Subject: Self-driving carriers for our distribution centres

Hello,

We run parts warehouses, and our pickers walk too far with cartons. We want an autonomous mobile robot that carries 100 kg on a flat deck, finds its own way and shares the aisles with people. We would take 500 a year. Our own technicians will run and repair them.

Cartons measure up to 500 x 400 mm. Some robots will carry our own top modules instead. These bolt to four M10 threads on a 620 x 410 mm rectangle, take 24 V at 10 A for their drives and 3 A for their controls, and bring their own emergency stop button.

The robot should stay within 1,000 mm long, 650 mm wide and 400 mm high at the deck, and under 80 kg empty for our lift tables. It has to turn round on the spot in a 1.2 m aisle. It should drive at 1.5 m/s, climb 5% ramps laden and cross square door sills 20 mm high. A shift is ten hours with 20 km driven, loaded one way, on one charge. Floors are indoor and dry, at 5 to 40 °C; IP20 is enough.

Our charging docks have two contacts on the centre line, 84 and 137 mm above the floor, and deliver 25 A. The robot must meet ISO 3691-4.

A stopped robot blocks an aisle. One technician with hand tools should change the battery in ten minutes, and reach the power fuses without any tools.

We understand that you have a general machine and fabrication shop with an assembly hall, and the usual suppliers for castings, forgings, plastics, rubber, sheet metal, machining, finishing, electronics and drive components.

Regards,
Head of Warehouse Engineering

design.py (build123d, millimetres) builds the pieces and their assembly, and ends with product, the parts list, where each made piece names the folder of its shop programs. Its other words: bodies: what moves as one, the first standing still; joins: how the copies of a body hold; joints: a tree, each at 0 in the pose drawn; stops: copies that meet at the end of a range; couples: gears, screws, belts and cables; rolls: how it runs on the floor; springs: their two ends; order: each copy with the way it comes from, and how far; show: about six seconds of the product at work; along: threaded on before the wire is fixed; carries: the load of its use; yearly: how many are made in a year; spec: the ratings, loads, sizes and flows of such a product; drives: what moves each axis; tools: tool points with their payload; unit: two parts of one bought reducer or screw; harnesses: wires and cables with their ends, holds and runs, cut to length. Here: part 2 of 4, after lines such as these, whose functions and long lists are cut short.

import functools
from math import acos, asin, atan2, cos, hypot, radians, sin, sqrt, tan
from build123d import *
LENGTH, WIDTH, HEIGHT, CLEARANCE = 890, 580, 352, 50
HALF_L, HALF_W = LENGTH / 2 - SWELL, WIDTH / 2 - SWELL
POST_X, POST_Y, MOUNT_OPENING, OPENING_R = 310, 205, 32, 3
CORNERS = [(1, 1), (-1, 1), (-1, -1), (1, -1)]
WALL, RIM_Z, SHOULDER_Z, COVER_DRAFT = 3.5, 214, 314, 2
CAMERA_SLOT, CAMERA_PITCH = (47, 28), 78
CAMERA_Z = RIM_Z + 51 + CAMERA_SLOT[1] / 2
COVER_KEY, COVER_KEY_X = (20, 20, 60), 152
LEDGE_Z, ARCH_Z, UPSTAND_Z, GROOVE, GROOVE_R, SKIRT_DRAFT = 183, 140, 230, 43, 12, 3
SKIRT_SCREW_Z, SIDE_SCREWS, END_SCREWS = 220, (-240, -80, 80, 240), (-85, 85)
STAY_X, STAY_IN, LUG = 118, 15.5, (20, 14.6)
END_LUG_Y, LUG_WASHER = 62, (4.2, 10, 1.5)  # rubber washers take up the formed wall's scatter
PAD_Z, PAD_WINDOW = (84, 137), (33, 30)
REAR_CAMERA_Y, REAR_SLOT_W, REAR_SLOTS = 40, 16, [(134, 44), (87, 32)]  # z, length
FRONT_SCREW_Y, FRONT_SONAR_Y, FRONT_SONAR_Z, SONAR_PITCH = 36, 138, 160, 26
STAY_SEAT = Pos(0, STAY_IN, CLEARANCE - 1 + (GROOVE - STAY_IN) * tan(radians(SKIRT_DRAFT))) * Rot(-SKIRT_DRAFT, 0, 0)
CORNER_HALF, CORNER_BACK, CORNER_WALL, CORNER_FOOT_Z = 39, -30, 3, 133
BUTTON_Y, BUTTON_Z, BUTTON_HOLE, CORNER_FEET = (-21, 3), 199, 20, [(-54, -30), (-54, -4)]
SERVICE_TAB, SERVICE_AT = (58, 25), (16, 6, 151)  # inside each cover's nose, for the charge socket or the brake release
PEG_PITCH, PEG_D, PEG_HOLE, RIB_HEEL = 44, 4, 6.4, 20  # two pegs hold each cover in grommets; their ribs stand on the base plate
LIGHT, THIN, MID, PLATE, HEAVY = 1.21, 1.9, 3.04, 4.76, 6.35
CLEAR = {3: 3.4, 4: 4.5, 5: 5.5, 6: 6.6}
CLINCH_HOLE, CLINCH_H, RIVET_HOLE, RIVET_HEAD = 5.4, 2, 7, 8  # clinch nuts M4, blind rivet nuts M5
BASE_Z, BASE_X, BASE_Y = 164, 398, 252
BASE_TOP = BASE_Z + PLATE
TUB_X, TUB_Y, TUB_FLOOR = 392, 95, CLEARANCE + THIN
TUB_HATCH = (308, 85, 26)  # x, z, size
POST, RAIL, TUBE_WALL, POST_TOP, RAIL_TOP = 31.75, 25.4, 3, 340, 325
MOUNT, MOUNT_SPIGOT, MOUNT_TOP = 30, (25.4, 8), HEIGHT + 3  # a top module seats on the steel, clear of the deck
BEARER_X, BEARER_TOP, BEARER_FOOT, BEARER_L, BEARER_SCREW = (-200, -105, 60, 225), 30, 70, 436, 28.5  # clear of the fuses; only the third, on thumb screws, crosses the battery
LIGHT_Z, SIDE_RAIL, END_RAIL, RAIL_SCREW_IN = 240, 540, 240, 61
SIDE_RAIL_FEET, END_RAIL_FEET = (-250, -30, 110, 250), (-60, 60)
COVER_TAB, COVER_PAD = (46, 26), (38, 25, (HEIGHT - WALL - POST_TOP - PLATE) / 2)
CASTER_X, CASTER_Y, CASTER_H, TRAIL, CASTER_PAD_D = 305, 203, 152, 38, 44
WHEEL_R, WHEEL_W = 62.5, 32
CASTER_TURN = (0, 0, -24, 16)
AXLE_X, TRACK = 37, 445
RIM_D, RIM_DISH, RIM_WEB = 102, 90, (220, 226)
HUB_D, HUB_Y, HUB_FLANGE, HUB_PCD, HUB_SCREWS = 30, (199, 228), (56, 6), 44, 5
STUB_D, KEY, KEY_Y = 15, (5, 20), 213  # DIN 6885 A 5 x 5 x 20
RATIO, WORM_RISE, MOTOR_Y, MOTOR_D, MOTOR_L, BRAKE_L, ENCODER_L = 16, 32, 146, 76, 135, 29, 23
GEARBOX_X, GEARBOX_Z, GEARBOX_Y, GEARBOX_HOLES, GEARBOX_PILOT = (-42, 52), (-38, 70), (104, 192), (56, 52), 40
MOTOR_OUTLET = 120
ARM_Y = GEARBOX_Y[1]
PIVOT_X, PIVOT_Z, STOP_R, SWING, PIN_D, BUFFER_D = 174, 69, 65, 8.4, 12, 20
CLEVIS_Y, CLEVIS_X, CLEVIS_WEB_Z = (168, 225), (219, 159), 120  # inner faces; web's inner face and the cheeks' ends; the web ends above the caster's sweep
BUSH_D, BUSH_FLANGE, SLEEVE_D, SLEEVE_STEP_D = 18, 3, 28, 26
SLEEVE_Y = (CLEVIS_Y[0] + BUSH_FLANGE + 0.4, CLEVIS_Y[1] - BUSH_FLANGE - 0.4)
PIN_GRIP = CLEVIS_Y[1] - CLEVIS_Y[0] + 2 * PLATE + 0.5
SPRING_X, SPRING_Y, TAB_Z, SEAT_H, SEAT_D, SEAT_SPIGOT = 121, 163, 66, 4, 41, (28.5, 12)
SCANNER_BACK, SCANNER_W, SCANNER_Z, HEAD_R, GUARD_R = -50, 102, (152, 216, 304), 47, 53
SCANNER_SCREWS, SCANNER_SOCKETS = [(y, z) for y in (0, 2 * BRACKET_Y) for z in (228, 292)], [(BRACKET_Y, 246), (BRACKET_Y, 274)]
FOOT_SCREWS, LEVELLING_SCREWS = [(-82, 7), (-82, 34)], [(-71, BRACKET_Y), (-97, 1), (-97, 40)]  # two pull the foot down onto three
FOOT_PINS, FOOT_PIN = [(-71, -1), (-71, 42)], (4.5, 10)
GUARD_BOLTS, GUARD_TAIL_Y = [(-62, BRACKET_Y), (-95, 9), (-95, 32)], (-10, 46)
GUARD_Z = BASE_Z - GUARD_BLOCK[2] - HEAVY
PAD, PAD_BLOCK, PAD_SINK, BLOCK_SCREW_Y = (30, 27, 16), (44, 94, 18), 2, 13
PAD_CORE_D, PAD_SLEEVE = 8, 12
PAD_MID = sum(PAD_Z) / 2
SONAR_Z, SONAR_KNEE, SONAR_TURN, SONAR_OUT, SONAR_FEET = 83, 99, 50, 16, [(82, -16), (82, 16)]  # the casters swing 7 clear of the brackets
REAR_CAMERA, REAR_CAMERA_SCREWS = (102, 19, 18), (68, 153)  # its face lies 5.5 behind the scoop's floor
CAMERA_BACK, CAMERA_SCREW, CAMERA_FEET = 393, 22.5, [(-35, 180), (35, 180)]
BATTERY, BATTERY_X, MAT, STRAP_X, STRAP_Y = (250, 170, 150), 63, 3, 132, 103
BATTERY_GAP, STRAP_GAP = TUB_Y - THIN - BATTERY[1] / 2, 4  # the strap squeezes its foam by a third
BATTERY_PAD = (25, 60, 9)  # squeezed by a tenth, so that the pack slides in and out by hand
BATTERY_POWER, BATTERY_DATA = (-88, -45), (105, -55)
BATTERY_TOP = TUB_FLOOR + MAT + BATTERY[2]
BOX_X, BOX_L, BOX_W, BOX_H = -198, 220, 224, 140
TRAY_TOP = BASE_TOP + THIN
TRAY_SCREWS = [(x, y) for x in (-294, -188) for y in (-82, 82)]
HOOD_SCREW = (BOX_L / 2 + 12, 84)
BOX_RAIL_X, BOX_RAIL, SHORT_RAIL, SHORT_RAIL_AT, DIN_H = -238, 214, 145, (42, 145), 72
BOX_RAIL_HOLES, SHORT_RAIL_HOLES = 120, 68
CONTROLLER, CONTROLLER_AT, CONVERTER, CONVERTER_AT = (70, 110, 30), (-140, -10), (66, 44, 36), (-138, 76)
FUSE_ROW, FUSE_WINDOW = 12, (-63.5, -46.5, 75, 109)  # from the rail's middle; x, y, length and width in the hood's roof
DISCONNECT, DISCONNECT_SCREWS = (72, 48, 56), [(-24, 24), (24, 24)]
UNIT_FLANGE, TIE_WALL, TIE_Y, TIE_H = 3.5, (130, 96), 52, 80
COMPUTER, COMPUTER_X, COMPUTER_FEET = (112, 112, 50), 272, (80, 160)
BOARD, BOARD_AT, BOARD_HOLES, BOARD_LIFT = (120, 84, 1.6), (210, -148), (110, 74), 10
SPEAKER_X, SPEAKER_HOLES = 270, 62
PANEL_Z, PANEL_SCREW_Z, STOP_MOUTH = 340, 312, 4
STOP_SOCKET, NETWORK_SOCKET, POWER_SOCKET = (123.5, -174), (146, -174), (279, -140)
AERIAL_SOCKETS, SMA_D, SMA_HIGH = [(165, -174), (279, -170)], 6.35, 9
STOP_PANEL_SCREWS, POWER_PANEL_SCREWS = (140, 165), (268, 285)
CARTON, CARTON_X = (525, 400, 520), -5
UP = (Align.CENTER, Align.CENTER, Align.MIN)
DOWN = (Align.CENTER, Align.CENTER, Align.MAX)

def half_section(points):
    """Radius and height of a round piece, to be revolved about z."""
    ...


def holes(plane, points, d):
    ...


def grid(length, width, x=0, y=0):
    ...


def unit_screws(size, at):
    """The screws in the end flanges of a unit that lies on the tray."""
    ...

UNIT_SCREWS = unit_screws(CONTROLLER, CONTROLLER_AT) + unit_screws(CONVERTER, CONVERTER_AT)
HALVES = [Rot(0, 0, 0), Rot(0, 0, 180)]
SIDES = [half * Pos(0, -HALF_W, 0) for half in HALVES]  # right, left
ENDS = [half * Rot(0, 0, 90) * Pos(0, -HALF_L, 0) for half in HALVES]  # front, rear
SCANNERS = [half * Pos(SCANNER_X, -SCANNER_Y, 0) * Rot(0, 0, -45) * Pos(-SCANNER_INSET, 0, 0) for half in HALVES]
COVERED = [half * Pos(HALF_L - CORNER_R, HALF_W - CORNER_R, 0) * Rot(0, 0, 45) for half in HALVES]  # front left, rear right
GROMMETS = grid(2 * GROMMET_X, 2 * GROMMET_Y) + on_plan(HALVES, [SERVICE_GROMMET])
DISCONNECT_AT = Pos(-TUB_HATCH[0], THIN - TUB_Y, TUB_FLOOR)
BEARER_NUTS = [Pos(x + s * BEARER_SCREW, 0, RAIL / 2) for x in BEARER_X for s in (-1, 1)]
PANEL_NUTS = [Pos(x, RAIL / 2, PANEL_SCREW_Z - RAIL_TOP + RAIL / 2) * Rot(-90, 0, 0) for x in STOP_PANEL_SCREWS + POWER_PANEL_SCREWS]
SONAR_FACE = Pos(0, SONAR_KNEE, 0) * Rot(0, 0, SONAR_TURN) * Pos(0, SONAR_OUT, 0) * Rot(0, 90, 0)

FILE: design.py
def make_caster_tread():
    with BuildPart() as tread:
        Cylinder(WHEEL_R, WHEEL_W)
        fillet(tread.edges().filter_by(GeomType.CIRCLE), 8)
        Hole(RIM_D / 2)
    return tread.part


def make_left_gearbox():  # origin on the axle, in the robot's middle plane
    (x0, x1), (z0, z1), (y0, y1) = GEARBOX_X, GEARBOX_Z, GEARBOX_Y
    with BuildPart() as box:
        with BuildSketch(Plane.XZ.offset(-y0)) as side:
            with Locations((x0, z0)):
                Rectangle(x1 - x0, z1 - z0, align=Align.MIN)
            fillet([v for v in side.vertices() if v.X > 0 or v.Y < 0], 14)
        extrude(amount=y0 - y1)
        with Locations((0, y1, z1)):
            Box(120, 24, 60, mode=Mode.SUBTRACT)
        with Locations(Pos(0, y1, 0) * Rot(-90, 0, 0)):
            Cylinder(GEARBOX_PILOT / 2, 4, align=UP)
            with GridLocations(*GEARBOX_HOLES, 2, 2):
                Cylinder(3, 14, align=DOWN, mode=Mode.SUBTRACT)
        for d, a, b in ((35, 108, 182), (56, 120, 168), (24, 182, 188), (30, 188, 196)):  # bearing seats, wheel chamber, seal seat
            extrude(holes(Plane.XZ.offset(-a), [(0, 0)], d), a - b, mode=Mode.SUBTRACT)
        extrude(holes(Plane.YZ.offset(x0), [(MOTOR_Y, WORM_RISE)], 22), 89, mode=Mode.SUBTRACT)
    return box.part


def make_right_gearbox():
    with BuildPart() as box:
        add(make_left_gearbox())
        mirror(about=Plane.XZ, mode=Mode.REPLACE)
    return box.part


def make_output_shaft():  # with its worm wheel, whose teeth are left off
    end, r = HUB_Y[1] - 1, STUB_D / 2 - 0.01
    with BuildPart() as shaft:
        revolve(half_section([(0, 109), (8.48, 109), (8.48, 118.1), (11, 118.1), (11, MOTOR_Y - 8), (24, MOTOR_Y - 8), (24, MOTOR_Y + 8), (11, MOTOR_Y + 8), (11, 171.9),
                              (8.48, 171.9), (8.48, HUB_Y[0]), (r, HUB_Y[0]), (r, end - 0.8), (r - 0.8, end), (3, end), (3, end - 16), (0, end - 16)]))
        with BuildSketch(Plane.YZ.offset(STUB_D / 2 - 3)):
            with Locations((0, KEY_Y)):
                SlotOverall(KEY[1], KEY[0], rotation=90)
        extrude(amount=KEY[0], mode=Mode.SUBTRACT)
    return shaft.part


def make_key():
    with BuildPart() as key:
        with BuildSketch(Plane.YZ):
            SlotOverall(KEY[1], KEY[0], rotation=90)
        extrude(amount=KEY[0])
    return key.part


def make_motor_stator():
    r = MOTOR_D / 2
    with BuildPart() as case:
        revolve(half_section([(6, 0), (r, 0), (r, MOTOR_L - 3), (r - 3, MOTOR_L), (6, MOTOR_L), (6, 131), (13, 131), (13, 120), (26, 120), (26, 14), (13, 14), (13, 3), (6, 3)]))
        with Locations(Pos(r - 2, 0, MOTOR_OUTLET) * Rot(0, 90, 0)):
            Cylinder(9, 8, align=UP)
    return case.part


def make_motor_rotor():  # worm, armature and commutator on one shaft
    steps = [(3.98, -88, -81.9), (5, -81.9, -62), (7.7, -62, -22), (4.98, -22, 11.1), (7, 11.1, 20), (25, 20, 98), (13, 98, 116), (7, 116, 122.9), (4.98, 122.9, 180)]
    with BuildPart() as rotor:
        revolve(half_section([(0, steps[0][1]), *[(r, z) for r, *ends in steps for z in ends], (0, steps[-1][2])]))
    return rotor.part


def make_encoder():
    with BuildPart() as encoder:
        revolve(half_section([(5.2, 0), (25, 0), (25, ENCODER_L - 2), (23, ENCODER_L), (0, ENCODER_L), (0, 18), (5.2, 18)]))
        with Locations((22, 0, 10)):
            Box(10, 16, 10)
    return encoder.part


def make_bush():  # s7 in the sleeve's H7 bore
    r = BUSH_D / 2 + 0.02
    with BuildPart() as bush:
        revolve(half_section([(6, 0.4 - BUSH_FLANGE), (6.4, -BUSH_FLANGE), (12, -BUSH_FLANGE), (12, 0), (r, 0), (r, 8.6), (r - 0.4, 9), (6.4, 9), (6, 8.6)]))
    return bush.part


def make_scanner_body():  # hangs head down
    with BuildPart() as body:
        with BuildSketch(Plane.XY.offset(SCANNER_Z[1])) as plan:
            with Locations((SCANNER_BACK, 0)):
                Rectangle(HEAD_R - 2 - SCANNER_BACK, SCANNER_W, align=(Align.MIN, Align.CENTER))
            fillet(plan.vertices().group_by(Axis.X)[-1], 50)
            fillet(plan.vertices().group_by(Axis.X)[0], 4)
        extrude(amount=SCANNER_Z[2] - SCANNER_Z[1])
        chamfer(body.edges().group_by(Axis.Z)[-1], 3)
        extrude(holes(Plane.YZ.offset(SCANNER_BACK), SCANNER_SCREWS, 5), 10, mode=Mode.SUBTRACT)
        extrude(holes(Plane.YZ.offset(SCANNER_BACK), SCANNER_SOCKETS, 14), -5)
    return body.part


def make_scanner_head():
    z0, z1, _ = SCANNER_Z
    with BuildPart() as head:
        revolve(half_section([(0, z0), (HEAD_R - 3, z0), (HEAD_R - 1, z0 + 2), (HEAD_R - 1, z0 + 14), (HEAD_R, z0 + 14), (HEAD_R, z0 + 19), (HEAD_R - 2, z0 + 20),
                              (33, z1 - 10), (44, z1 - 8), (44, z1), (0, z1)]))
        with Locations((SCANNER_BACK, 0, z0 + 14)):
            Box(20, 36, z1 - z0 - 14, align=(Align.MIN, Align.CENTER, Align.MIN))
    return head.part


def make_sonar():
    with BuildPart() as sonar:
        Box(2 * SONAR_PITCH + 8, 20, 7, align=DOWN)
        with GridLocations(SONAR_PITCH, 0, 2, 1):
            Cylinder(8, 6, align=UP)
            with Locations((0, 0, 4)):
                Cylinder(6, 2, align=UP, mode=Mode.SUBTRACT)
                Cone(3.5, 2, 1.5, align=UP)
        with GridLocations(2 * SONAR_PITCH + 2, 0, 2, 1):
            Cylinder(1.5, 6, align=DOWN, mode=Mode.SUBTRACT)
    return sonar.part


def make_sonar_bezel():
    with BuildPart() as bezel:
        revolve(half_section([(7.8, 0), (9, 0), (9, WALL), (11, WALL), (10.5, 6), (7.8, 6)]))
    return bezel.part


def make_depth_camera(length, width, depth, screws, eyes):
    with BuildPart() as camera:
        with BuildSketch():
            SlotOverall(length, width)
        extrude(amount=depth)
        chamfer(camera.edges().group_by(Axis.Z)[-1], 1.5)
        extrude(holes(Plane.XY, [(x, 0) for x in screws], 3), 7, mode=Mode.SUBTRACT)
        extrude(holes(Plane.XY.offset(depth), [(x, 0) for x in eyes], 9), -1.5, mode=Mode.SUBTRACT)
    return camera.part


def make_light_strip(length):
    with BuildPart() as strip:
        Box(length, 12, 8, align=DOWN)
        fillet(strip.edges().filter_by(Axis.X).group_by(Axis.Z)[0], 3)
    return strip.part


def make_battery():
    with BuildPart() as pack:
        Box(*BATTERY, align=UP)
        fillet(pack.edges().filter_by(Axis.Z) + pack.edges().group_by(Axis.Z)[-1], 6)
        with Locations((*BATTERY_POWER, BATTERY[2])):  # socket SB50
            Box(42, 22, 6, align=UP)
        with Locations((*BATTERY_DATA, BATTERY[2])):  # socket M8
            Cylinder(6, 6, align=UP)
        with Locations((-30, 20, BATTERY[2]), (100, 20, BATTERY[2])):  # grips
            Box(22, 80, 16, align=DOWN, mode=Mode.SUBTRACT)
    return pack.part


def make_battery_mat():
    with BuildPart() as mat:
        with BuildSketch():
            RectangleRounded(*BATTERY[:2], 6)
        extrude(amount=MAT)
    return mat.part


def make_sticky_pad(length, width, thickness):  # foam is drawn at its free thickness
    with BuildPart() as pad:
        Box(length, width, thickness, align=UP)
    return pad.part


def make_battery_pad():  # ramped at both ends, to lead the pack in; drawn at its free thickness
    width, length, thickness = BATTERY_PAD
    with BuildPart() as pad:
        with BuildSketch(Plane.YZ):
            end = [(length / 2, 0), (length / 2, 2), (length / 2 - 15, thickness)]
            Polygon(*end, *[(-y, z) for y, z in reversed(end)], align=None)
        extrude(amount=width / 2, both=True)
    return pad.part


def make_din_rail(length, pitch):  # top hat rail EN 60715, 35 x 7.5
    with BuildPart() as rail:
        with BuildSketch(Plane.YZ):
            side = [(13.5, 0), (13.5, 6.5), (17.5, 6.5), (17.5, 7.5), (12.5, 7.5), (12.5, 1)]
            Polygon(*side, *[(-y, z) for y, z in reversed(side)], align=None)
        extrude(amount=length / 2, both=True)
        with GridLocations(pitch, 0, 2, 1):
            Hole(2.6)
    return rail.part


def make_din_unit(width, slices=1, handle=None, fuses=0):
    """A unit that clips on the rail, its terminals on top."""
    with BuildPart() as unit:
        with Locations((0, 0, 3.5)):
            Box(width - 0.4, 80, DIN_H - 3.5, align=UP)
        chamfer(unit.edges().filter_by(Axis.X).group_by(Axis.Z)[-1], 4)
        with BuildSketch(Plane.YZ):
            side = [(17.6, 3.5), (17, 6.4), (17.55, 6.4), (17.55, 7.5)]
            Polygon(*side, *[(-y, z) for y, z in reversed(side)], align=None)
        extrude(amount=width, both=True, mode=Mode.SUBTRACT)
        with Locations((0, 0, DIN_H)):
            if slices > 1:
                with GridLocations(width / slices, 0, slices - 1, 1):
                    Box(0.8, 80, 2, mode=Mode.SUBTRACT)
            if handle:
                Box(width - 6, 30, 5, align=UP)
                Box(*handle, align=UP)
            if fuses:
                with Locations((0, FUSE_ROW)):
                    with GridLocations(16, 0, fuses, 1):
                        Box(11, 4, 8, align=UP)
        with Locations((0, -40, 36), (0, 40, 36)):
            with GridLocations(6, 0, int(width / 6) - 1, 1):
                Box(2, 2, 30, mode=Mode.SUBTRACT)
    return unit.part


def make_disconnect_switch():  # it stands on the tub's floor, and its rocker fills the square opening in the rear wheel arch
    _, z, size = TUB_HATCH
    with BuildPart() as switch:
        Box(*DISCONNECT, align=(Align.CENTER, Align.MIN, Align.MIN))
        chamfer(switch.edges().filter_by(Axis.X), 3)
        with BuildSketch(Plane.XZ):
            with Locations((0, z - TUB_FLOOR)):
                RectangleRounded(size - 1.5, size - 1.5, 2)
        extrude(amount=1)
        with BuildSketch(Plane.XY.offset(z - TUB_FLOOR)):
            Polygon((-10, 0), (-10, -1.5), (0, -1.5), (10, -4.5), (10, 0), align=None)
        extrude(amount=9, both=True)
        extrude(holes(Plane.XY, DISCONNECT_SCREWS, 4), 8, mode=Mode.SUBTRACT)
    return switch.part


def make_flanged_unit(size):
    """A cased converter or controller on a cooling plate."""
    with BuildPart() as unit:
        Box(*size, align=UP)
        fillet(unit.edges().filter_by(Axis.Z), 4)
        Box(size[0] + 22, size[1], UNIT_FLANGE, align=UP)
        extrude(holes(Plane.XY, unit_screws(size, (0, 0)), CLEAR[4]), 5, mode=Mode.SUBTRACT)
    return unit.part


def make_computer():
    with BuildPart() as computer:
        Box(*COMPUTER, align=UP)
        fillet(computer.edges().filter_by(Axis.Z), 6)
        with Locations((0, 0, COMPUTER[2])):
            with GridLocations(9, 0, 11, 1):
                Box(5, COMPUTER[1], 8, align=DOWN, mode=Mode.SUBTRACT)
        Box(COMPUTER_FEET[0] + 16, COMPUTER_FEET[1] + 14, 3, align=UP)
        extrude(holes(Plane.XY, grid(*COMPUTER_FEET), CLEAR[4]), 3, mode=Mode.SUBTRACT)
    return computer.part


def make_speaker():
    with BuildPart() as speaker:
        with BuildSketch():
            RectangleRounded(SPEAKER_HOLES + 12, SPEAKER_HOLES + 12, 6)
            with GridLocations(SPEAKER_HOLES, SPEAKER_HOLES, 2, 2):
                Circle(CLEAR[4] / 2, mode=Mode.SUBTRACT)
        extrude(amount=4)
        revolve(half_section([(0, 4), (33, 4), (22, 22), (22, 36), (0, 36)]))
        Cone(30, 8, 12, align=UP, mode=Mode.SUBTRACT)
    return speaker.part


def make_panel_fitting(thread, head, high, deep, mouth, sunk):
    """A round socket or button that a nut holds in a panel, whose face is z = 0."""
    with BuildPart() as fitting:
        revolve(half_section([(0, -deep), (thread / 2, -deep), (thread / 2, 0), (head / 2, 0), (head / 2, high - 0.6), (head / 2 - 0.6, high),
                              (mouth / 2, high), (mouth / 2, high - sunk), (0, high - sunk)]))
    return fitting.part


def make_key_switch():
    with BuildPart() as switch:
        add(make_panel_fitting(16, 18, 3.5, 24, 11, 0.4))
        Box(2, 7, 16, mode=Mode.SUBTRACT)
    return switch.part


def make_rear_fitting(thread, collar, high, deep, mouth, sunk):
    """A socket with a ready lead: it goes in from behind the panel, whose face is z = 0, and its nut sits outside."""
    with BuildPart() as fitting:
        revolve(half_section([(0, -deep), (0.4 * thread, -deep), (0.4 * thread, -THIN - 3), (collar / 2, -THIN - 3), (collar / 2, -THIN), (thread / 2, -THIN),
                              (thread / 2, high - 0.4), (thread / 2 - 0.4, high), (mouth / 2, high), (mouth / 2, high - sunk), (0, high - sunk)]))
    return fitting.part


def make_aerial_cap():  # from the socket's end
    with BuildPart() as cap:
        revolve(half_section([(0, 0), (SMA_D / 2, 0), (SMA_D / 2, -5), (5, -5), (5, 1.4), (4.4, 2), (0, 2)]))
    return cap.part


def make_panel_nut(thread, flats):
    with BuildPart() as nut:
        with BuildSketch():
            RegularPolygon(flats / 2, 6, major_radius=False, rotation=30)
        extrude(amount=-3)
        Hole(thread / 2)
    return nut.part


def make_standoff(thread, flats, length, stud):
    with BuildPart() as standoff:
        with BuildSketch():
            RegularPolygon(flats / 2, 6, major_radius=False)
        extrude(amount=length)
        Cylinder(thread / 2, stud, align=DOWN)
        with Locations((0, 0, length)):
            Cylinder(thread / 2, 7, align=DOWN, mode=Mode.SUBTRACT)
    return standoff.part


def make_clinch_nut():
    with BuildPart() as nut:
        revolve(half_section([(2, -0.9), (CLINCH_HOLE / 2, -0.9), (CLINCH_HOLE / 2, 0), (3.95, 0), (3.95, CLINCH_H), (2, CLINCH_H)]))
    return nut.part


def make_rivet_nut():  # without the collar that setting folds behind the wall
    r = RIVET_HOLE / 2
    with BuildPart() as nut:
        revolve(half_section([(2.5, -12), (r - 0.4, -12), (r, -11.6), (r, r - RIVET_HEAD / 2), (RIVET_HEAD / 2, 0), (2.8, 0), (2.8, -6.5), (2.5, -6.5)]))
    return nut.part


def make_bridging_plug():  # M12, from the floor of its socket; it is turned by its wing, which ends just under the deck
    with BuildPart() as plug:
        revolve(half_section([(0, 0), (5.5, 0), (6, 0.5), (6, 8), (7.5, 8), (7.5, 10), (0, 10)]))
        with Locations((0, 0, 10)):
            Box(14, 3, 5.5, align=UP)
    return plug.part


def make_aerial():  # stands outside the frame, behind the cover's plastic wall
    with BuildPart() as aerial:
        Box(60, 16, 6, align=UP)
        with BuildSketch(Plane.XZ):
            Trapezoid(54, 40, 75, align=(Align.CENTER, Align.MIN))
        extrude(amount=3, both=True)
    return aerial.part


def make_skirt_buffer():  # a hard stop beside the camera: it passes a kick on the rear skirt to the pad block
    r, high = CLEAR[4] / 2 + 0.03, HALF_L - WALL - TUB_X - PAD_BLOCK[2]
    with BuildPart() as buffer:
        revolve(half_section([(0, -8), (r - 0.5, -8), (r, -6.5), (r, 0), (8, 0), (7.5, high), (0, high)]))
    return buffer.part


def make_grommet():
    with BuildPart() as grommet:
        revolve(half_section([(6, -2), (7.5, -2), (8.6, -0.5), (8.6, 0), (8, 0), (8, PLATE), (10, PLATE), (10, PLATE + 1.5), (6, PLATE + 1.5)]))
    return grommet.part


def make_peg_grommet():  # drawn with its free bore
    bore, neck = PEG_D / 2 - 0.2, PEG_HOLE / 2
    with BuildPart() as grommet:
        revolve(half_section([(bore, -MID - 1.5), (neck, -MID - 1.5), (neck + 0.6, -MID - 0.5), (neck + 0.6, -MID), (neck, -MID), (neck, 0), (neck + 1.6, 0), (neck + 1.6, 1.5), (bore, 1.5)]))
    return grommet.part


def make_tie_mount():
    with BuildPart() as mount:
        Box(19, 19, 1.5, align=UP)
        Box(10, 8, 5, align=UP)
        with Locations((0, 0, 1.5)):
            Box(5.5, 8, 2, align=UP, mode=Mode.SUBTRACT)
    return mount.part


def make_button_screw(d, length):
    """ISO 7380."""
    head, high, key = {3: (5.7, 1.65, 2), 4: (7.6, 2.2, 2.5), 5: (9.5, 2.75, 3), 6: (10.5, 3.3, 4)}[d]
    with BuildPart() as screw:
        revolve(half_section([(0, -length), (0.38 * d, -length), (d / 2, 0.12 * d - length), (d / 2, 0), (head / 2, 0), (head / 2, 0.2 * high), (0.38 * head, 0.7 * high), (0.21 * head, high), (0, high)]))
        with BuildSketch(Plane.XY.offset(high)):
            RegularPolygon(key / 2, 6, major_radius=False)
        extrude(amount=-0.6 * high, mode=Mode.SUBTRACT)
    return screw.part


def make_flange_screw(length):
    """ISO 7380-2, M4."""
    with BuildPart() as screw:
        add(make_button_screw(4, length))
        Cylinder(4.7, 0.8, align=UP)
    return screw.part


def make_cap_screw(d, length):
    """ISO 4762."""
    head, key = {4: (7, 3), 5: (8.5, 4), 6: (10, 5)}[d]
    with BuildPart() as screw:
        revolve(half_section([(0, -length), (0.39 * d, -length), (d / 2, 0.11 * d - length), (d / 2, 0), (head / 2, 0), (head / 2, 0.9 * d), (0.45 * head, d), (0, d)]))
        with BuildSketch(Plane.XY.offset(d)):
            RegularPolygon(key / 2, 6, major_radius=False)
        extrude(amount=-0.55 * d, mode=Mode.SUBTRACT)
    return screw.part


def make_thumb_screw():  # M5 x 16; the knurl is left off
    with BuildPart() as screw:
        revolve(half_section([(0, -16), (1.9, -16), (2.5, -15.4), (2.5, 0), (5, 0), (5, 6), (7, 7), (7, 14.4), (6.4, 15), (0, 15)]))
    return screw.part


def make_set_screw():
    """ISO 4026, M5 x 8."""
    with BuildPart() as screw:
        revolve(half_section([(0, -8), (1.9, -8), (2.5, -7.4), (2.5, 0), (0, 0)]))
        with BuildSketch():
            RegularPolygon(1.25, 6, major_radius=False)
        extrude(amount=-3, mode=Mode.SUBTRACT)
    return screw.part


def make_spring_pin():
    """ISO 8752, closed as it sits."""
    with BuildPart() as pin:
        Cylinder(FOOT_PIN[0] / 2, FOOT_PIN[1], align=UP)
        chamfer(pin.edges().filter_by(GeomType.CIRCLE), 0.5)
        Hole(FOOT_PIN[0] / 2 - 1)
    return pin.part


def make_e_clip():
    """DIN 6799 - 9."""
    with BuildPart() as clip:
        with BuildSketch():
            Circle(9.25)
            Circle(4.5, mode=Mode.SUBTRACT)
            Rectangle(12, 7.6, align=(Align.MIN, Align.CENTER), mode=Mode.SUBTRACT)
        extrude(amount=1.1)
    return clip.part


def make_carton():
    with BuildPart() as carton:
        Box(*CARTON, align=UP)
        fillet(carton.edges(), 5)
        with Locations((0, 0, 5)):
            Box(*(size - 10 for size in CARTON), align=UP, mode=Mode.SUBTRACT)
    return carton.part


# ---------------------------------------------------------------- where the copies stand

LEFT_RIGHT = (1, -1)
FLIP, TO_X, TO_BACK, TO_FACE = Rot(180, 0, 0), Rot(0, 90, 0), Rot(0, -90, 0), Rot(90, 0, 0)  # z turned to -z, +x, -x, -y
WEB_X, WEB_Y = (half - GROOVE - WALL - THIN for half in (HALF_L, HALF_W))  # inner faces of the light rails
TUB_ENDS = [half * Plane.YZ.offset(TUB_X).location for half in HALVES]
CASTERS = [Pos(a * CASTER_X, b * CASTER_Y, 0) * Rot(0, 0, turn) for (a, b), turn in zip(CORNERS, CASTER_TURN)]
CASTER_AXLES = [at * Pos(TRAIL, 0, WHEEL_R) * Rot(-90, 0, 0) for at in CASTERS]
SONAR_BRACKETS = [half * Pos(-TUB_X, 0, SONAR_Z) * turn for half in HALVES for turn in (Rot(0, 0, 180), Rot(0, 180, 0))]
FRONT_SONARS = [Plane.YZ.offset(HALF_L - WALL).location * Pos(s * FRONT_SONAR_Y, FRONT_SONAR_Z) for s in (-1, 1)]
CAMERAS = [Plane.YZ.offset(CAMERA_BACK).location * Pos(s * CAMERA_PITCH / 2, CAMERA_Z) for s in LEFT_RIGHT]
BUTTONS = [COVERED[1] * Pos(CORNER_BACK - CORNER_WALL, y, BUTTON_Z) * TO_X for y in BUTTON_Y]
SERVICE_TABS = [at * Pos(*SERVICE_AT) * Plane.YZ.location for at in COVERED]
DIN_UNITS = {"Distribution block": (-70, 72), "Charge relay": (-16, 36), "Contactor": (24.5, 45), "Brake driver": (99.5, 15),  # place along the rail, width
             "Breaker": (-12, 36), "Precharge resistor": (20, 24), "Return diode": (55, 42), "Safety controller": (15, 90), "Router": (87, 54)}
FRONT_RELAY_X = 96
LOW, HIGH = 187, 213
# Cable lanes: what the tie mounts stick to, the way they face, the way the bundle runs, and their seats
LANES = {
    "deck": ("Side rail-1", (0, 1, 0), (1, 0, 0), [(x, -WEB_Y, z) for x, z in ((-210, LOW), (-60, LOW), (80, LOW), (215, HIGH))]),
    "charge": ("Side rail-1", (0, 1, 0), (1, 0, 0), [(215, -WEB_Y, LOW)]),
    "floor": ("Base plate-1", (0, 0, 1), (0, 1, 0), [(340, -82, BASE_TOP)]),
    "power": ("Side rail-2", (0, -1, 0), (1, 0, 0), [(x, WEB_Y, LOW) for x in (-210, -60, 80, 215)]),
    "reset": ("Side rail-2", (0, -1, 0), (1, 0, 0), [(x, WEB_Y, HIGH) for x in (-210, -60)]),
    "side": ("Side rail-1", (0, 1, 0), (1, 0, 0), [(x, -WEB_Y, HIGH) for x in (55, -55, -210)]),
    "rear": ("End rail-2", (1, 0, 0), (0, 1, 0), [(-WEB_X, y, HIGH) for y in (-50, 50)]),
    "front": ("Camera bracket-1", (-1, 0, 0), (0, 1, 0), [(WEB_X - THIN, y, HIGH) for y in (-50, 50)]),
    "control": ("Top rail-2", (0, 0, -1), (1, 0, 0), [(x, POST_Y, RAIL_TOP - RAIL) for x in (-205, -70, 100, 170)]),
    "encoder": ("Top rail-1", (0, 0, -1), (1, 0, 0), [(x, -POST_Y, RAIL_TOP - RAIL) for x in (-70, 50, 180)]),
    "data": ("Top rail-2", (0, -1, 0), (1, 0, 0), [(x, POST_Y - RAIL / 2, RAIL_TOP - RAIL / 2) for x in (-215, 5, 150)]),
    "feed": ("Top rail-1", (0, 1, 0), (1, 0, 0), [(x, RAIL / 2 - POST_Y, RAIL_TOP - RAIL / 2) for x in (-5, -95, -230)]),
    "bay": ("Base plate-1", (0, 0, 1), (0, 1, 0), [(-340, -82, BASE_TOP)]),
    "socket": ("Base plate-1", (0, 0, -1), (1, 1.6, 0), [(351, 187, BASE_Z)]),
    "key": ("Base plate-1", (0, 0, -1), (1, 1.6, 0), [(-351, -187, BASE_Z)]),
    "data across": ("Deck bearer-4", (0, 0, -1), (0, 1, 0), [(BEARER_X[3] - 25.5, y, RAIL_TOP) for y in (90, -30)]),
    "control across": ("Deck bearer-4", (0, 0, -1), (0, 1, 0), [(BEARER_X[3] + 27, y, RAIL_TOP) for y in (100, -10)]),
    "camera": ("Base plate-1", (0, 0, 1), (0, 1, 0), [(-340, 82, BASE_TOP)]),
    "speaker": ("Computer-1", (1, 0, 0), (0, 0, 1), [(COMPUTER_X + COMPUTER[0] / 2, 28, LOW)]),
}
TIES = {f"{lane} {k}": (on, Plane(seat, along, facing).location) for lane, (on, facing, along, seats) in LANES.items() for k, seat in enumerate(seats, 1)}


def each(frames, *places):
    return [frame * place for frame in frames for place in places]


def level(points, z):
    return [Pos(x, y, z) for x, y in points]


def outward(x, y, z):
    """On both sides of the robot, with z pointing away from its middle."""
    return [Pos(x, s * y, z) * Rot(-90 * s, 0, 0) for s in LEFT_RIGHT]


def in_box(name, step=0):
    return Pos(BOX_RAIL_X, DIN_UNITS[name][0] + step * DIN_UNITS[name][1], TRAY_TOP) * Rot(0, 0, 90)


def beside_battery(name, side):
    return Pos(DIN_UNITS[name][0], side * SHORT_RAIL_AT[1], BASE_TOP)


AXLES, WHEELS = outward(AXLE_X, 0, WHEEL_R), outward(AXLE_X, TRACK / 2, WHEEL_R)
MOTORS = [Pos(AXLE_X + GEARBOX_X[0], s * MOTOR_Y, WHEEL_R + WORM_RISE) * TO_BACK for s in LEFT_RIGHT]
PINS = [at * FLIP for z in (PIVOT_Z, PIVOT_Z + STOP_R) for at in outward(PIVOT_X, CLEVIS_Y[1] + PLATE, z)]
UNDER_PANEL, ON_PANEL, BEHIND_TAB = Pos(0, 0, -THIN), FLIP, Pos(0, 0, -MID)
TOP_RAILS = level([(0, -POST_Y), (0, POST_Y)], RAIL_TOP - RAIL / 2)
LUG_SEATS = each(SIDES, *[Pos(x, 0, 0) * STAY_SEAT for x in (-STAY_X, STAY_X)])
END_LUG_SEATS = each(ENDS[1:], *[Pos(x, 0, 0) * STAY_SEAT for x in (-END_LUG_Y, END_LUG_Y)])
COVER_TABS = [Pos(a * (POST_X + (MOUNT + COVER_TAB[0]) / 2), b * POST_Y, POST_TOP) * Rot(0, 0, 90 - 90 * a) for a, b in CORNERS]
UPSTAND_SCREWS = [at for frames, screws in ((SIDES, SIDE_SCREWS), (ENDS, END_SCREWS)) for at in each(frames, *[Pos(x, GROOVE, SKIRT_SCREW_Z) * TO_FACE for x in screws])]
BEARER_SCREWS = [level(grid(2 * BEARER_SCREW, 2 * POST_Y, x), RAIL_TOP + THIN) for x in BEARER_X]

PLACES = {
    "Base plate": [Pos(0, 0, BASE_Z)],
    "Tub": [Pos()],
    "End plate": each(TUB_ENDS, Pos(0, 0, -PLATE)),
    "Bulkhead": [Plane.YZ.offset(BATTERY_X + s * (BATTERY[0] / 2 + BATTERY_GAP + MID / 2) - MID / 2).location for s in (-1, 1)],
    "Caster pad": each(level(grid(2 * CASTER_X, 2 * CASTER_Y), BASE_Z), FLIP),

    "Guard block": each(SCANNERS, Pos(0, 0, BASE_Z)),
    "Clevis": [Pos(PIVOT_X, s * sum(CLEVIS_Y) / 2, PIVOT_Z) for s in LEFT_RIGHT],
    "Post": level(grid(2 * POST_X, 2 * POST_Y), BASE_TOP),
    "Mount block": level(grid(2 * POST_X, 2 * POST_Y), POST_TOP),
    "Top rail": TOP_RAILS, "Rivet nut": each(TOP_RAILS[:1], *PANEL_NUTS) + each(TOP_RAILS, *BEARER_NUTS),
    "Cover tab": COVER_TABS, "Hook pad": each(COVER_TABS, Pos(0, 0, PLATE)), "Loop pad": each(COVER_TABS, Pos(0, 0, PLATE + COVER_PAD[2])),
    "Deck bearer": [Pos(x, 0, RAIL_TOP) for x in BEARER_X],
    "Bearer screw": BEARER_SCREWS[0] + BEARER_SCREWS[1] + BEARER_SCREWS[3], "Thumb screw": BEARER_SCREWS[2],

    "Caster stem": CASTERS, "Caster fork": CASTERS, "Caster wheel": CASTER_AXLES, "Caster tread": CASTER_AXLES,

    "Left swing arm": [Pos(AXLE_X, ARM_Y, WHEEL_R)], "Right swing arm": [Pos(AXLE_X, -ARM_Y, WHEEL_R)],
    "Arm tab": [Pos(SPRING_X, s * SPRING_Y, TAB_Z) * Rot(0, 0, 90 - 90 * s) for s in LEFT_RIGHT],
    "Pivot sleeve": each(outward(PIVOT_X, SLEEVE_Y[0], PIVOT_Z), FLIP),
    "Pivot bush": outward(PIVOT_X, SLEEVE_Y[0], PIVOT_Z) + each(outward(PIVOT_X, SLEEVE_Y[1], PIVOT_Z), FLIP),
    "Pivot pin": PINS, "Pin clip": each(PINS, Pos(0, 0, PIN_GRIP + 0.1) * Rot(0, 0, 180)),
    "Stop buffer": outward(PIVOT_X, CLEVIS_Y[0] + 0.5, PIVOT_Z + STOP_R),
    "Spring seat": [Pos(SPRING_X, s * SPRING_Y, z) * turn for z, turn in ((TAB_Z, Rot()), (BASE_Z, FLIP)) for s in LEFT_RIGHT],
    "Seat screw": [Pos(SPRING_X, s * SPRING_Y, z) * turn for z, turn in ((TAB_Z - HEAVY, FLIP), (BASE_TOP, Rot())) for s in LEFT_RIGHT],
    "Suspension spring": [Pos(SPRING_X, s * SPRING_Y, TAB_Z + SEAT_H) for s in LEFT_RIGHT],
    "Left gearbox": [Pos(AXLE_X, 0, WHEEL_R)], "Right gearbox": [Pos(AXLE_X, 0, WHEEL_R)],
    "Gearbox screw": each(AXLES, *level(grid(*GEARBOX_HOLES), ARM_Y + HEAVY)),
    "Output shaft": AXLES, "Shaft seal": each(AXLES, Pos(0, 0, 188)),
    "Output bearing": [at * Pos(0, 0, y) for y in (108, 172) for at in AXLES],
    "Motor stator": MOTORS, "Motor rotor": MOTORS, "Worm bearing": each(MOTORS, Pos(0, 0, -89)),
    "Rotor bearing": [at * Pos(0, 0, z) for z in (3, 123) for at in MOTORS],
    "Motor brake": each(MOTORS, Pos(0, 0, MOTOR_L)), "Motor encoder": each(MOTORS, Pos(0, 0, MOTOR_L + BRAKE_L)),
    "Wheel key": each(AXLES, Pos(STUB_D / 2 - 3, 0, KEY_Y)),
    "Wheel hub": WHEELS, "Wheel rim": WHEELS, "Tyre": WHEELS,
    "Rim screw": each(AXLES, *[Rot(0, 0, 360 * k / HUB_SCREWS) * Pos(HUB_PCD / 2, 0, RIM_WEB[1]) for k in range(HUB_SCREWS)]),
    "Hub washer": each(AXLES, Pos(0, 0, HUB_Y[1])), "Hub screw": each(AXLES, Pos(0, 0, HUB_Y[1] + 2)),

    "Side rail": SIDES, "End rail": ENDS,
    "Rail screw": [at for frames, feet in ((SIDES, SIDE_RAIL_FEET), (ENDS, END_RAIL_FEET)) for at in each(frames, *[Pos(x, RAIL_SCREW_IN, TRAY_TOP) for x in feet])],
    "Side light strip": each(SIDES, Pos(0, 32, LIGHT_Z)), "End light strip": each(ENDS, Pos(0, 32, LIGHT_Z)),
    "Skirt stay": each(SIDES, *[Plane.YZ.offset(s * (STAY_X + (LUG[0] + PLATE) / 2)).location for s in (-1, 1)]), "Skirt lug": each(LUG_SEATS, Pos(0, 0, WALL)),
    "End lug": each(END_LUG_SEATS, Pos(0, 0, WALL)),
    "Clinch nut": each(UPSTAND_SCREWS, Pos(0, 0, -WALL - THIN) * FLIP)
    + [Pos(WEB_X + THIN, y, z) * TO_X for y, z in CAMERA_FEET] + [Pos(BOX_RAIL_X, s * BOX_RAIL_HOLES / 2, BASE_TOP) * FLIP for s in (-1, 1)] + level(grid(SPEAKER_HOLES, SPEAKER_HOLES, SPEAKER_X), TUB_FLOOR),
    "Corner bracket": COVERED, "Corner bracket screw": each(COVERED, *level(CORNER_FEET, TRAY_TOP)),
    "Service tab": SERVICE_TABS, "Peg grommet": each(SERVICE_TABS, *[Pos(s * PEG_PITCH / 2, 0, 0) for s in (-1, 1)]),
    "Push button": BUTTONS, "Brake release switch": SERVICE_TABS[1:], "Button nut": each(BUTTONS, UNDER_PANEL) + each(SERVICE_TABS[1:], BEHIND_TAB),
    "Charge socket": SERVICE_TABS[:1],

    "Scanner body": SCANNERS, "Scanner head": SCANNERS, "Scanner bracket": SCANNERS,
    "Scanner screw": each(SCANNERS, *[Pos(SCANNER_BACK - PLATE, y, z) * TO_BACK for y, z in SCANNER_SCREWS]),
    "Foot pin": each(SCANNERS, *level(FOOT_PINS, BASE_Z)), "Foot screw": each(SCANNERS, *level(FOOT_SCREWS, BASE_TOP + PLATE)),
    "Levelling screw": each(SCANNERS, *level(LEVELLING_SCREWS, BASE_TOP + 8)),
    "Scanner guard": each(SCANNERS, Pos(0, 0, GUARD_Z)), "Guard bolt": each(each(SCANNERS, *level(GUARD_BOLTS, GUARD_Z)), FLIP),
    "Sonar bracket": SONAR_BRACKETS, "Sonar bracket screw": each(SONAR_BRACKETS, *[Pos(MID, y, z) * TO_X for y, z in SONAR_FEET]),
    "Sonar": each(SONAR_BRACKETS, SONAR_FACE) + FRONT_SONARS,
    "Sonar screw": each(SONAR_BRACKETS, *[SONAR_FACE * Pos(s * (SONAR_PITCH + 1), 0, MID) for s in (-1, 1)]),
    "Sonar bezel": each(FRONT_SONARS, Pos(-SONAR_PITCH / 2, 0, 0), Pos(SONAR_PITCH / 2, 0, 0)),
    "Camera bracket": [Pos()], "Camera bracket screw": [Pos(WEB_X - THIN, y, z) * TO_BACK for y, z in CAMERA_FEET],
    "Front camera": CAMERAS, "Front camera screw": each(CAMERAS, *[Pos(s * CAMERA_SCREW, 0, -THIN) * FLIP for s in (-1, 1)]),
    "Rear camera": [TUB_ENDS[1] * Pos(-REAR_CAMERA_Y, PAD_MID) * Rot(0, 0, 90)],
    "Rear camera screw": [TUB_ENDS[1] * Pos(-REAR_CAMERA_Y, z, -PLATE) * FLIP for z in REAR_CAMERA_SCREWS],

    "Pad block": each(TUB_ENDS, Pos(0, PAD_MID)), "Block screw": each(TUB_ENDS, *[Pos(s * BLOCK_SCREW_Y, PAD_MID, PAD_BLOCK[2]) for s in (-1, 1)]),
    "Charge pad": each(TUB_ENDS, *[Pos(0, z, PAD_BLOCK[2] - PAD_SINK) for z in PAD_Z]),
    "Pad sleeve": each(TUB_ENDS, *[Pos(0, z) * FLIP for z in PAD_Z]), "Pad screw": each(TUB_ENDS, *[Pos(0, z, -PAD_SLEEVE) * FLIP for z in PAD_Z]),
    "Pad core": each(TUB_ENDS, *[Pos(0, z) for z in PAD_Z]), "Skirt buffer": [TUB_ENDS[1] * Pos(0, PAD_MID, PAD_BLOCK[2])],
    **{name: each(TUB_ENDS[:1], *[Pos(s * FRONT_SCREW_Y, z, lift) for s in (-1, 1) for z in PAD_Z]) for name, lift in (("Standoff washer", 0), ("Skirt standoff", 0.5))},

    "Battery mat": [Pos(BATTERY_X, 0, TUB_FLOOR)], "Battery": [Pos(BATTERY_X, 0, TUB_FLOOR + MAT)],
    "Battery pad": each([Pos(BATTERY_X, 0, PAD_MID) * half for half in HALVES], Plane.YZ.offset(-BATTERY[0] / 2 - BATTERY_GAP).location, *[Pos(x, TUB_Y - THIN, 0) * TO_FACE for x in (-80, 80)]),
    "Battery strap": [Pos(STRAP_X, 0, BASE_TOP)], "Strap pad": [Pos(STRAP_X, 0, BATTERY_TOP + STRAP_GAP) * FLIP], "Strap screw": [Pos(STRAP_X, s * STRAP_Y, TRAY_TOP) for s in LEFT_RIGHT],
    "Power tray": [Pos(0, 0, BASE_TOP)], "Tray screw": level(TRAY_SCREWS, TRAY_TOP),
    "Mesh hood": [Pos(BOX_X, 0, BASE_TOP)], "Hood screw": level(grid(2 * HOOD_SCREW[0], 2 * HOOD_SCREW[1], BOX_X), BASE_TOP + LIGHT),
    "Long DIN rail": [Pos(BOX_RAIL_X, 0, TRAY_TOP) * Rot(0, 0, 90)], "Short DIN rail": [Pos(SHORT_RAIL_AT[0], s * SHORT_RAIL_AT[1], BASE_TOP) for s in LEFT_RIGHT],
    "DIN rail screw": [Pos(BOX_RAIL_X, s * BOX_RAIL_HOLES / 2, TRAY_TOP + 1) for s in (-1, 1)] + level(grid(SHORT_RAIL_HOLES, 2 * SHORT_RAIL_AT[1], SHORT_RAIL_AT[0]), BASE_TOP + 1),
    "Distribution block": [in_box("Distribution block")], "Contactor": [in_box("Contactor", k) for k in (0, 1)], "Brake driver": [in_box("Brake driver")],
    "Charge relay": [in_box("Charge relay"), Pos(FRONT_RELAY_X, -SHORT_RAIL_AT[1], BASE_TOP) * Rot(0, 0, 180)],
    "Breaker": [beside_battery("Breaker", -1)], "Precharge resistor": [beside_battery("Precharge resistor", -1)], "Return diode": [beside_battery("Return diode", -1)],
    "Disconnect switch": [DISCONNECT_AT], "Disconnect screw": each([DISCONNECT_AT], *[at * FLIP for at in level(DISCONNECT_SCREWS, -THIN)]),
    "Safety controller": [beside_battery("Safety controller", 1)], "Router": [beside_battery("Router", 1)],
    "Motor controller": [Pos(*CONTROLLER_AT, TRAY_TOP)], "Converter": [Pos(*CONVERTER_AT, TRAY_TOP)],
    "Unit screw": level(UNIT_SCREWS, TRAY_TOP + UNIT_FLANGE),
    "Computer": [Pos(COMPUTER_X, 0, BASE_TOP)], "Computer screw": level(grid(*COMPUTER_FEET, COMPUTER_X), BASE_TOP + 3),
    "Speaker": [Pos(SPEAKER_X, 0, TUB_FLOOR + CLINCH_H)], "Speaker screw": level(grid(SPEAKER_HOLES, SPEAKER_HOLES, SPEAKER_X), TUB_FLOOR + CLINCH_H + 4),
    "Board standoff": level(grid(*BOARD_HOLES, *BOARD_AT), BASE_TOP), "Interface board": [Pos(*BOARD_AT, BASE_TOP + BOARD_LIFT)],
    "Board screw": level(grid(*BOARD_HOLES, *BOARD_AT), BASE_TOP + BOARD_LIFT + BOARD[2]),
    "Signal panel": [Pos()], "Power panel": [Pos()],
    "Panel screw": [Pos(x, RAIL / 2 - POST_Y + THIN, PANEL_SCREW_Z) * Rot(-90, 0, 0) for x in STOP_PANEL_SCREWS + POWER_PANEL_SCREWS],
    "Stop loop socket": level([STOP_SOCKET], PANEL_Z), "Bridging plug": level([STOP_SOCKET], PANEL_Z + STOP_MOUTH - 8), "Network socket": level([NETWORK_SOCKET], PANEL_Z),
    "Socket nut": [Pos(*STOP_SOCKET, PANEL_Z) * UNDER_PANEL, Pos(*NETWORK_SOCKET, PANEL_Z) * ON_PANEL, SERVICE_TABS[0] * BEHIND_TAB],
    "Power socket": level([POWER_SOCKET], PANEL_Z), "Power socket nut": level([POWER_SOCKET], PANEL_Z - THIN),
    "Aerial socket": level(AERIAL_SOCKETS, PANEL_Z), "Aerial nut": each(level(AERIAL_SOCKETS, PANEL_Z), ON_PANEL), "Aerial cap": level(AERIAL_SOCKETS, PANEL_Z + SMA_HIGH),
    "Aerial": [at * Pos(x, 33.5, LIGHT_Z + THIN) for at, x in zip(SIDES, (150, -210))],
    "Grommet": level(GROMMETS, BASE_Z), "Tie mount": [at for _, at in TIES.values()],

    "Side skirt": SIDES, "Front skirt": ENDS[:1], "Rear skirt": ENDS[1:], "Charge cover": COVERED[:1], "Corner cover": COVERED[1:],
    "Lug washer": each(END_LUG_SEATS, FLIP), "Lug screw": each(END_LUG_SEATS, FLIP * Pos(0, 0, 0.85 * LUG_WASHER[2])),
    "Skirt screw": UPSTAND_SCREWS + each(LUG_SEATS, FLIP) + [Pos(HALF_L, s * FRONT_SCREW_Y, z) * TO_X for s in (-1, 1) for z in PAD_Z],
    "Top cover": [Pos()], "Cover key": [Pos(COVER_KEY_X, 0, HEIGHT - WALL)], "Carton": [Pos(CARTON_X, 0, HEIGHT)],
}


def placed(name, piece):
    return [at * piece for at in PLACES[name]]


# ---------------------------------------------------------------- bodies, joins and order of assembly

def copies(*names):
    return [f"{name}-{k + 1}" for name in names for k in range(len(PLACES[name]))]


def place_of(copy):
    name, _, number = copy.rpartition("-")
    return PLACES[name][int(number) - 1]


def point(at, x=0, y=0, z=0):
    return [round(v, 3) for v in (at * Pos(x, y, z)).position]


def way(at, x=0, y=0, z=1):
    return [round(v, 5) for v in (at * Pos(x, y, z)).position - at.position]


def put(names, source=(0, 0, 1), travel=200):
    return {"put": [names] if isinstance(names, str) else names, "from": list(source), "travel": travel}


def along_axis(names, travel=20, sign=1):
    """Steps that bring copies in along their own z, one step for each direction."""
    ways = {}
    for copy in names:
        ways.setdefault(tuple(way(place_of(copy), z=sign)), []).append(copy)
    return [put(group, source, 320 if source == (0, 0, 1) else travel) for source, group in ways.items()]


def lowered(names, travel):
    """Steps that lower copies into the chassis, and then bring them in along their own z."""
    return [{"put": step["put"], "path": [[travel * v for v in step["from"]], [0, 0, 320]]} for step in along_axis(names)]


BELOW = (0, 0, -1)
DRIVES = [(1, "left", "Left", 1), (2, "right", "Right", -1)]  # number, name, hand, side
CASTER_NAMES = ["front left", "rear left", "rear right", "front right"]


def gearmotor_case(k, hand):
    return [f"{hand} gearbox-1", *[f"{name}-{k}" for name in ("Motor stator", "Motor brake", "Motor encoder", "Worm bearing", "Shaft seal")],
            *[f"{name}-{n}" for name in ("Output bearing", "Rotor bearing") for n in (k, k + 2)]]


def share(name, k, shares=2):
    """One of the equal shares of a piece's copies."""
    count = len(PLACES[name]) // shares
    return copies(name)[(k - 1) * count:k * count]


CLINCHED = dict(zip(copies("Clinch nut"), [host for host, count in (
    ("Side rail-1", 4), ("Side rail-2", 4), ("End rail-1", 2), ("End rail-2", 2),
    ("End rail-1", 2), ("Power tray-1", 2), ("Tub-1", 4)) for _ in range(count)]))


def clinched(sheet):
    """The steps that press its nuts into a loose sheet."""
    return [put(sheet), *along_axis([nut for nut, host in CLINCHED.items() if host == sheet])]


def tie_mounts(*lanes):
    return [f"Tie mount-{k}" for k, name in enumerate(TIES, 1) if name[:-2] in lanes]


def with_nuts(sheet, *move):
    return [{"group": f"{sheet} with nuts", "steps": clinched(sheet)}, put(f"@{sheet} with nuts", *move)]


bodies, joints = {"chassis": ["Base plate-1"]}, []
for k, name, hand, s in DRIVES:
    bodies[f"{name} arm"] = [f"{hand} swing arm-1", f"Arm tab-{k}", f"Pivot sleeve-{k}", f"Pivot bush-{k}", f"Pivot bush-{k + 2}", f"Spring seat-{k}", f"Seat screw-{k}",
                             *share("Gearbox screw", k), *gearmotor_case(k, hand)]
    bodies[f"{name} wheel"] = [f"{piece}-{k}" for piece in ("Output shaft", "Wheel key", "Wheel hub", "Wheel rim", "Tyre", "Hub washer", "Hub screw")] + share("Rim screw", k)
    bodies[f"{name} rotor"] = [f"Motor rotor-{k}"]
    joints += [{"name": f"{name} suspension", "type": "hinge", "on": "chassis", "moves": f"{name} arm", "at": [PIVOT_X, s * sum(CLEVIS_Y) / 2, PIVOT_Z], "axis": [0, 1, 0], "range": [-SWING, SWING]},
               {"name": f"{name} wheel", "type": "hinge", "on": f"{name} arm", "moves": f"{name} wheel", "at": point(WHEELS[k - 1]), "axis": [0, 1, 0]},
               {"name": f"{name} rotor", "type": "hinge", "on": f"{name} arm", "moves": f"{name} rotor", "at": point(MOTORS[k - 1]), "axis": [1, 0, 0]}]
for k, name in enumerate(CASTER_NAMES, 1):
    bodies[f"{name} fork"], bodies[f"{name} caster wheel"] = [f"Caster fork-{k}"], [f"Caster wheel-{k}", f"Caster tread-{k}"]
    joints += [{"name": f"{name} caster swivel", "type": "hinge", "on": "chassis", "moves": f"{name} fork", "at": point(CASTERS[k - 1], z=136), "axis": [0, 0, 1]},
               {"name": f"{name} caster wheel", "type": "hinge", "on": f"{name} fork", "moves": f"{name} caster wheel", "at": point(CASTER_AXLES[k - 1]), "axis": way(CASTER_AXLES[k - 1])}]

joins = [
    # MIG fillet welds
    *[[copy, "Tub-1", "weld"] for copy in copies("End plate", "Bulkhead")],
    *[[copy, "Base plate-1", "weld"] for copy in copies("Tub", "Caster pad", "Guard block", "Clevis", "Post", "Skirt stay", "Service tab")],
    *[[lug, "End plate-2", "weld"] for lug in copies("End lug")],
    *[[lug, on, "weld"] for lug, on in zip(copies("Skirt lug"), copies("Skirt stay"))],
    *[[f"Mount block-{k}", f"{other}-{k}", "weld"] for k in (1, 2, 3, 4) for other in ("Post", "Cover tab")],
    *[[f"Top rail-{2 if k < 3 else 1}", f"Post-{k}", "weld"] for k in (1, 2, 3, 4)],
    *[[f"{piece}-{k}", f"{hand} swing arm-1", "weld"] for k, _, hand, _ in DRIVES for piece in ("Arm tab", "Pivot sleeve")],
    # Pressed, set and moulded on
    *[[nut, host, "press"] for nut, host in CLINCHED.items()],
    *[[nut, f"Top rail-{1 if place_of(nut).position.Y < 0 else 2}", "crimp"] for nut in copies("Rivet nut")],  # upset behind the tube's wall
    *[[f"Pivot bush-{k + n}", f"Pivot sleeve-{k}", "press"] for k in (1, 2) for n in (0, 2)],
    *[[pin, "Base plate-1", "press"] for pin in copies("Foot pin")],
    *[[f"Tyre-{k}", f"Wheel rim-{k}", "overmould"] for k in (1, 2)],
    # Self-adhesive pieces, and the mat
    *[[f"{pad} pad-{k}", on, "glue"] for k in (1, 2, 3, 4) for pad, on in (("Hook", f"Cover tab-{k}"), ("Loop", "Top cover-1"))],
    ["Strap pad-1", "Battery strap-1", "glue"],
    ["Cover key-1", "Top cover-1", "glue"],  # solvent cement
    *[[f"Aerial-{k}", f"Side rail-{k}", "glue"] for k in (1, 2)],
    *[[f"{where} light strip-{k}", f"{where} rail-{k}", "glue"] for where in ("Side", "End") for k in (1, 2)],
    *[[f"Tie mount-{k}", on, "glue"] for k, (on, _) in enumerate(TIES.values(), 1)],
    ["Battery mat-1", "Tub-1", "glue"],
    *[[copy, wall, "glue"] for copy, wall in zip(copies("Battery pad"), ("Bulkhead-1", "Tub-1", "Tub-1", "Bulkhead-2", "Tub-1", "Tub-1"))],
    # Clipped, pushed in or lying
    *[[copy, "Long DIN rail-1", "snap"] for copy in copies("Distribution block", "Contactor", "Brake driver") + ["Charge relay-1"]],
    *[[copy, "Short DIN rail-1", "snap"] for copy in copies("Safety controller", "Router")],
    *[[copy, "Short DIN rail-2", "snap"] for copy in copies("Breaker", "Precharge resistor", "Return diode") + ["Charge relay-2"]],
    *[[f"Sonar bezel-{k}", other, "press"] for k in (1, 2, 3, 4) for other in ("Front skirt-1", f"Sonar-{(k + 9) // 2}")],
    ["Skirt buffer-1", "Pad block-2", "press"],
    *[[cover, grommet, "press"] for k, cover in enumerate(copies("Charge cover", "Corner cover"), 1) for grommet in share("Peg grommet", k)],
    *[["Top cover-1", copy, "rests"] for copy in copies("Deck bearer")],  # and is held down by the hook and loop pads
    ["Carton-1", "Top cover-1", "rests"],
]

# Screws and caster stems are set with medium thread lock; screws that touch ABS, or come out for a battery change, have a nylon patch instead.
# The frame is welded in a jig, reamed and powder coated before its rivet nuts are set; the mount blocks are then painted to match the deck.
order = [
    *clinched("Tub-1"), put(copies("End plate", "Bulkhead")), put("Base plate-1"), put(copies("Caster pad", "Clevis"), BELOW), put(copies("Guard block", "Skirt stay"), BELOW),
    put(copies("Skirt lug", "Service tab"), BELOW), put(copies("End lug"), (-1, 0, 0), 40),
    put(copies("Post")), put(copies("Top rail")), put(copies("Mount block")), put(copies("Cover tab")), *along_axis(copies("Rivet nut")),
    put(copies("Grommet", "Foot pin"), travel=20), put(copies("Spring seat")[2:], BELOW), *along_axis(copies("Seat screw")[2:]),
]
for k, name, hand, s in DRIVES:
    out, inner = (0, s, 0), (0, -s, 0)
    order += [
        {"group": f"{name} wheel", "steps": [put(f"Wheel rim-{k}"), {"put": [f"Tyre-{k}"], "in_place": "poured"}]},  # the tyre is moulded and cured on its rim
        {"group": f"{name} drive", "steps": [
            put(f"{hand} swing arm-1"), put(f"Arm tab-{k}", inner, 20), put(f"Pivot sleeve-{k}", out, 20), put(f"Pivot bush-{k}", inner, 20), put(f"Pivot bush-{k + 2}", out, 20),
            put(f"Spring seat-{k}"), *along_axis([f"Seat screw-{k}"]),
            put([*gearmotor_case(k, hand), f"Motor rotor-{k}", f"Output shaft-{k}"], inner, 120), *along_axis(share("Gearbox screw", k)),
            put(f"Wheel key-{k}", (1, 0, 0), 20), put(f"Wheel hub-{k}", out, 40), put(f"Hub washer-{k}", out, 20), *along_axis([f"Hub screw-{k}"]),
            put(f"@{name} wheel", out, 50), *along_axis(share("Rim screw", k)), put(f"Stop buffer-{k}", out, 70), put(f"Suspension spring-{k}")]},
        # The pivot is pinned with the spring slack, then 155 N at the wheel brings the slot to the stop pin; here the drive goes in at mid travel
        put(f"@{name} drive", BELOW), put([f"Pivot pin-{k}", f"Pivot pin-{k + 2}"], out, 80), put([f"Pin clip-{k}", f"Pin clip-{k + 2}"], (1, 0, 0), 20),
    ]
order += [
    *[step for k, at in enumerate(SIDES, 1) for step in with_nuts(f"Side rail-{k}", way(at, 0, -1, 0), 80) + with_nuts(f"End rail-{k}")],
    *[{"put": copies("Rail screw")[4 * k:4 * k + 4], "path": [[0, 0, 90], way(at, 0, -80, 0)]} for k, at in enumerate(SIDES)], *along_axis(copies("Rail screw")[8:]),
    *[put(copy, way(place_of(copy), 0, -1, 0), 60) for copy in copies("Side light strip", "End light strip")],
    *lowered(tie_mounts("deck", "charge", "floor", "bay", "camera", "power", "reset", "side", "rear", "feed"), 45), put(tie_mounts("socket", "key"), BELOW), put(copies("Aerial")),
    {"put": ["Disconnect switch-1"], "path": [[0, 40, 0], [0, 0, 320]]}, *along_axis(copies("Disconnect screw")),
    *along_axis(copies("Pad block")), *along_axis(copies("Block screw"), 30), *along_axis(copies("Pad core")), *along_axis(copies("Charge pad")),
    *lowered(copies("Pad sleeve"), 70), *lowered(copies("Pad screw"), 90),
    *along_axis(["Skirt buffer-1"]), *along_axis(copies("Standoff washer")), *along_axis(copies("Skirt standoff", "Rear camera")), *lowered(copies("Rear camera screw"), 70),
    *[{"group": f"sonar {k}", "steps": [put(f"Sonar bracket-{k}"), *along_axis([f"Sonar-{k}"], 10, -1), *along_axis(share("Sonar screw", k, 4))]} for k in (1, 2, 3, 4)],
    *[put(f"@sonar {k}", (-1 if k < 3 else 1, 0, 0), 60) for k in (1, 2, 3, 4)], *along_axis(copies("Sonar bracket screw")),
    put("Speaker-1", travel=320), *along_axis(copies("Speaker screw")),
    {"group": "cameras", "steps": [put("Camera bracket-1"), *along_axis(copies("Front camera")), *along_axis(copies("Front camera screw"))]},
    put("@cameras"), *lowered(copies("Camera bracket screw"), 45),
    *lowered(tie_mounts("front", "data"), 45), put(tie_mounts("control"), (0, 1, -0.1), 100), put(tie_mounts("encoder"), (0, -1, -0.1), 100),
    *[put(f"Corner bracket-{k}", way(at, 1, 0, 0), 100) for k, at in enumerate(COVERED, 1)], *along_axis(copies("Corner bracket screw")),
    *along_axis(copies("Push button", "Brake release switch", "Charge socket"), 30), *along_axis(copies("Button nut")[:2], 26, -1),
    *[{"put": [nut], "path": [way(place_of(nut), z=-26), [0, 0, -160]]} for nut in ("Button nut-3", "Socket nut-3")], *along_axis(copies("Peg grommet")),
]
for k, at in enumerate(SCANNERS, 1):
    order += [
        {"group": f"scanner {k}", "steps": [put([f"Scanner body-{k}", f"Scanner head-{k}"]), put(f"Scanner bracket-{k}", way(at, -1, 0, 0), 20), *along_axis(share("Scanner screw", k))]},
        {"put": [f"@scanner {k}"], "path": [[0, 0, 8], way(at, 100, 0, 0)]}, *along_axis(share("Levelling screw", k)), *along_axis(share("Foot screw", k)),
        put(f"Scanner guard-{k}", BELOW), *along_axis(share("Guard bolt", k)),
    ]
order += [
    *[put([f"Caster {part}-{k}" for part in ("stem", "fork", "wheel", "tread")], BELOW) for k in (1, 2, 3, 4)],
    *with_nuts("Power tray-1"), *along_axis(copies("Tray screw")), put(copies("Long DIN rail", "Short DIN rail")), *along_axis(copies("DIN rail screw")),
    put(copies("Motor controller", "Converter")), *along_axis(copies("Unit screw")), *[put(copy) for copy in copies(*DIN_UNITS)],
    put("Computer-1"), *along_axis(copies("Computer screw")), put(tie_mounts("speaker")),
    *along_axis(copies("Board standoff")), put("Interface board-1"), *along_axis(copies("Board screw")),
    {"group": "signal panel", "steps": [put("Signal panel-1"), put("Network socket-1", BELOW, 20), put("Socket nut-2"), put("Stop loop socket-1"), put("Socket nut-1", BELOW, 20),
                                        put("Aerial socket-1", BELOW, 20), put("Aerial nut-1"), put("Aerial cap-1")]},
    {"group": "power panel", "steps": [put("Power panel-1"), put("Power socket-1"), put("Power socket nut-1", BELOW, 20), put("Aerial socket-2", BELOW, 20), put("Aerial nut-2"), put("Aerial cap-2")]},
    put("@signal panel"), put("@power panel"), *along_axis(copies("Panel screw")), put("Bridging plug-1"),
    put("Deck bearer-4"), put(copies("Bearer screw")[8:]), put(tie_mounts("data across"), (-1, 0, -0.1), 40), put(tie_mounts("control across"), (1, 0, -0.1), 40),
    put("Battery mat-1", travel=320), *lowered(copies("Battery pad"), 30), put("Battery-1", travel=320),
    {"group": "strap", "steps": [put("Battery strap-1"), put("Strap pad-1", BELOW)]}, put("@strap"), *along_axis(copies("Strap screw")),
    put("Mesh hood-1"), *along_axis(copies("Hood screw")), put(copies("Deck bearer")[:3]), put(copies("Bearer screw")[:8] + copies("Thumb screw")),
    {"group": "front skirt", "steps": [put("Front skirt-1"), *along_axis(copies("Sonar bezel")), *along_axis(copies("Sonar")[4:], 20, -1)]},
    put("@front skirt", (1, 0, 0), 80), put("Rear skirt-1", (-1, 0, 0), 80), *[put(f"Side skirt-{k}", way(at, 0, -1, 0), 80) for k, at in enumerate(SIDES, 1)],
    *along_axis(copies("Skirt screw", "Lug washer")), *along_axis(copies("Lug screw")),
    put(copies("Hook pad")), {"group": "cover", "steps": [put("Top cover-1"), put(copies("Loop pad", "Cover key"), BELOW)]}, put("@cover"),
    *[put(cover, way(place_of(cover), 1, 0, 0), 100) for cover in copies("Charge cover", "Corner cover")], put("Carton-1"),
]
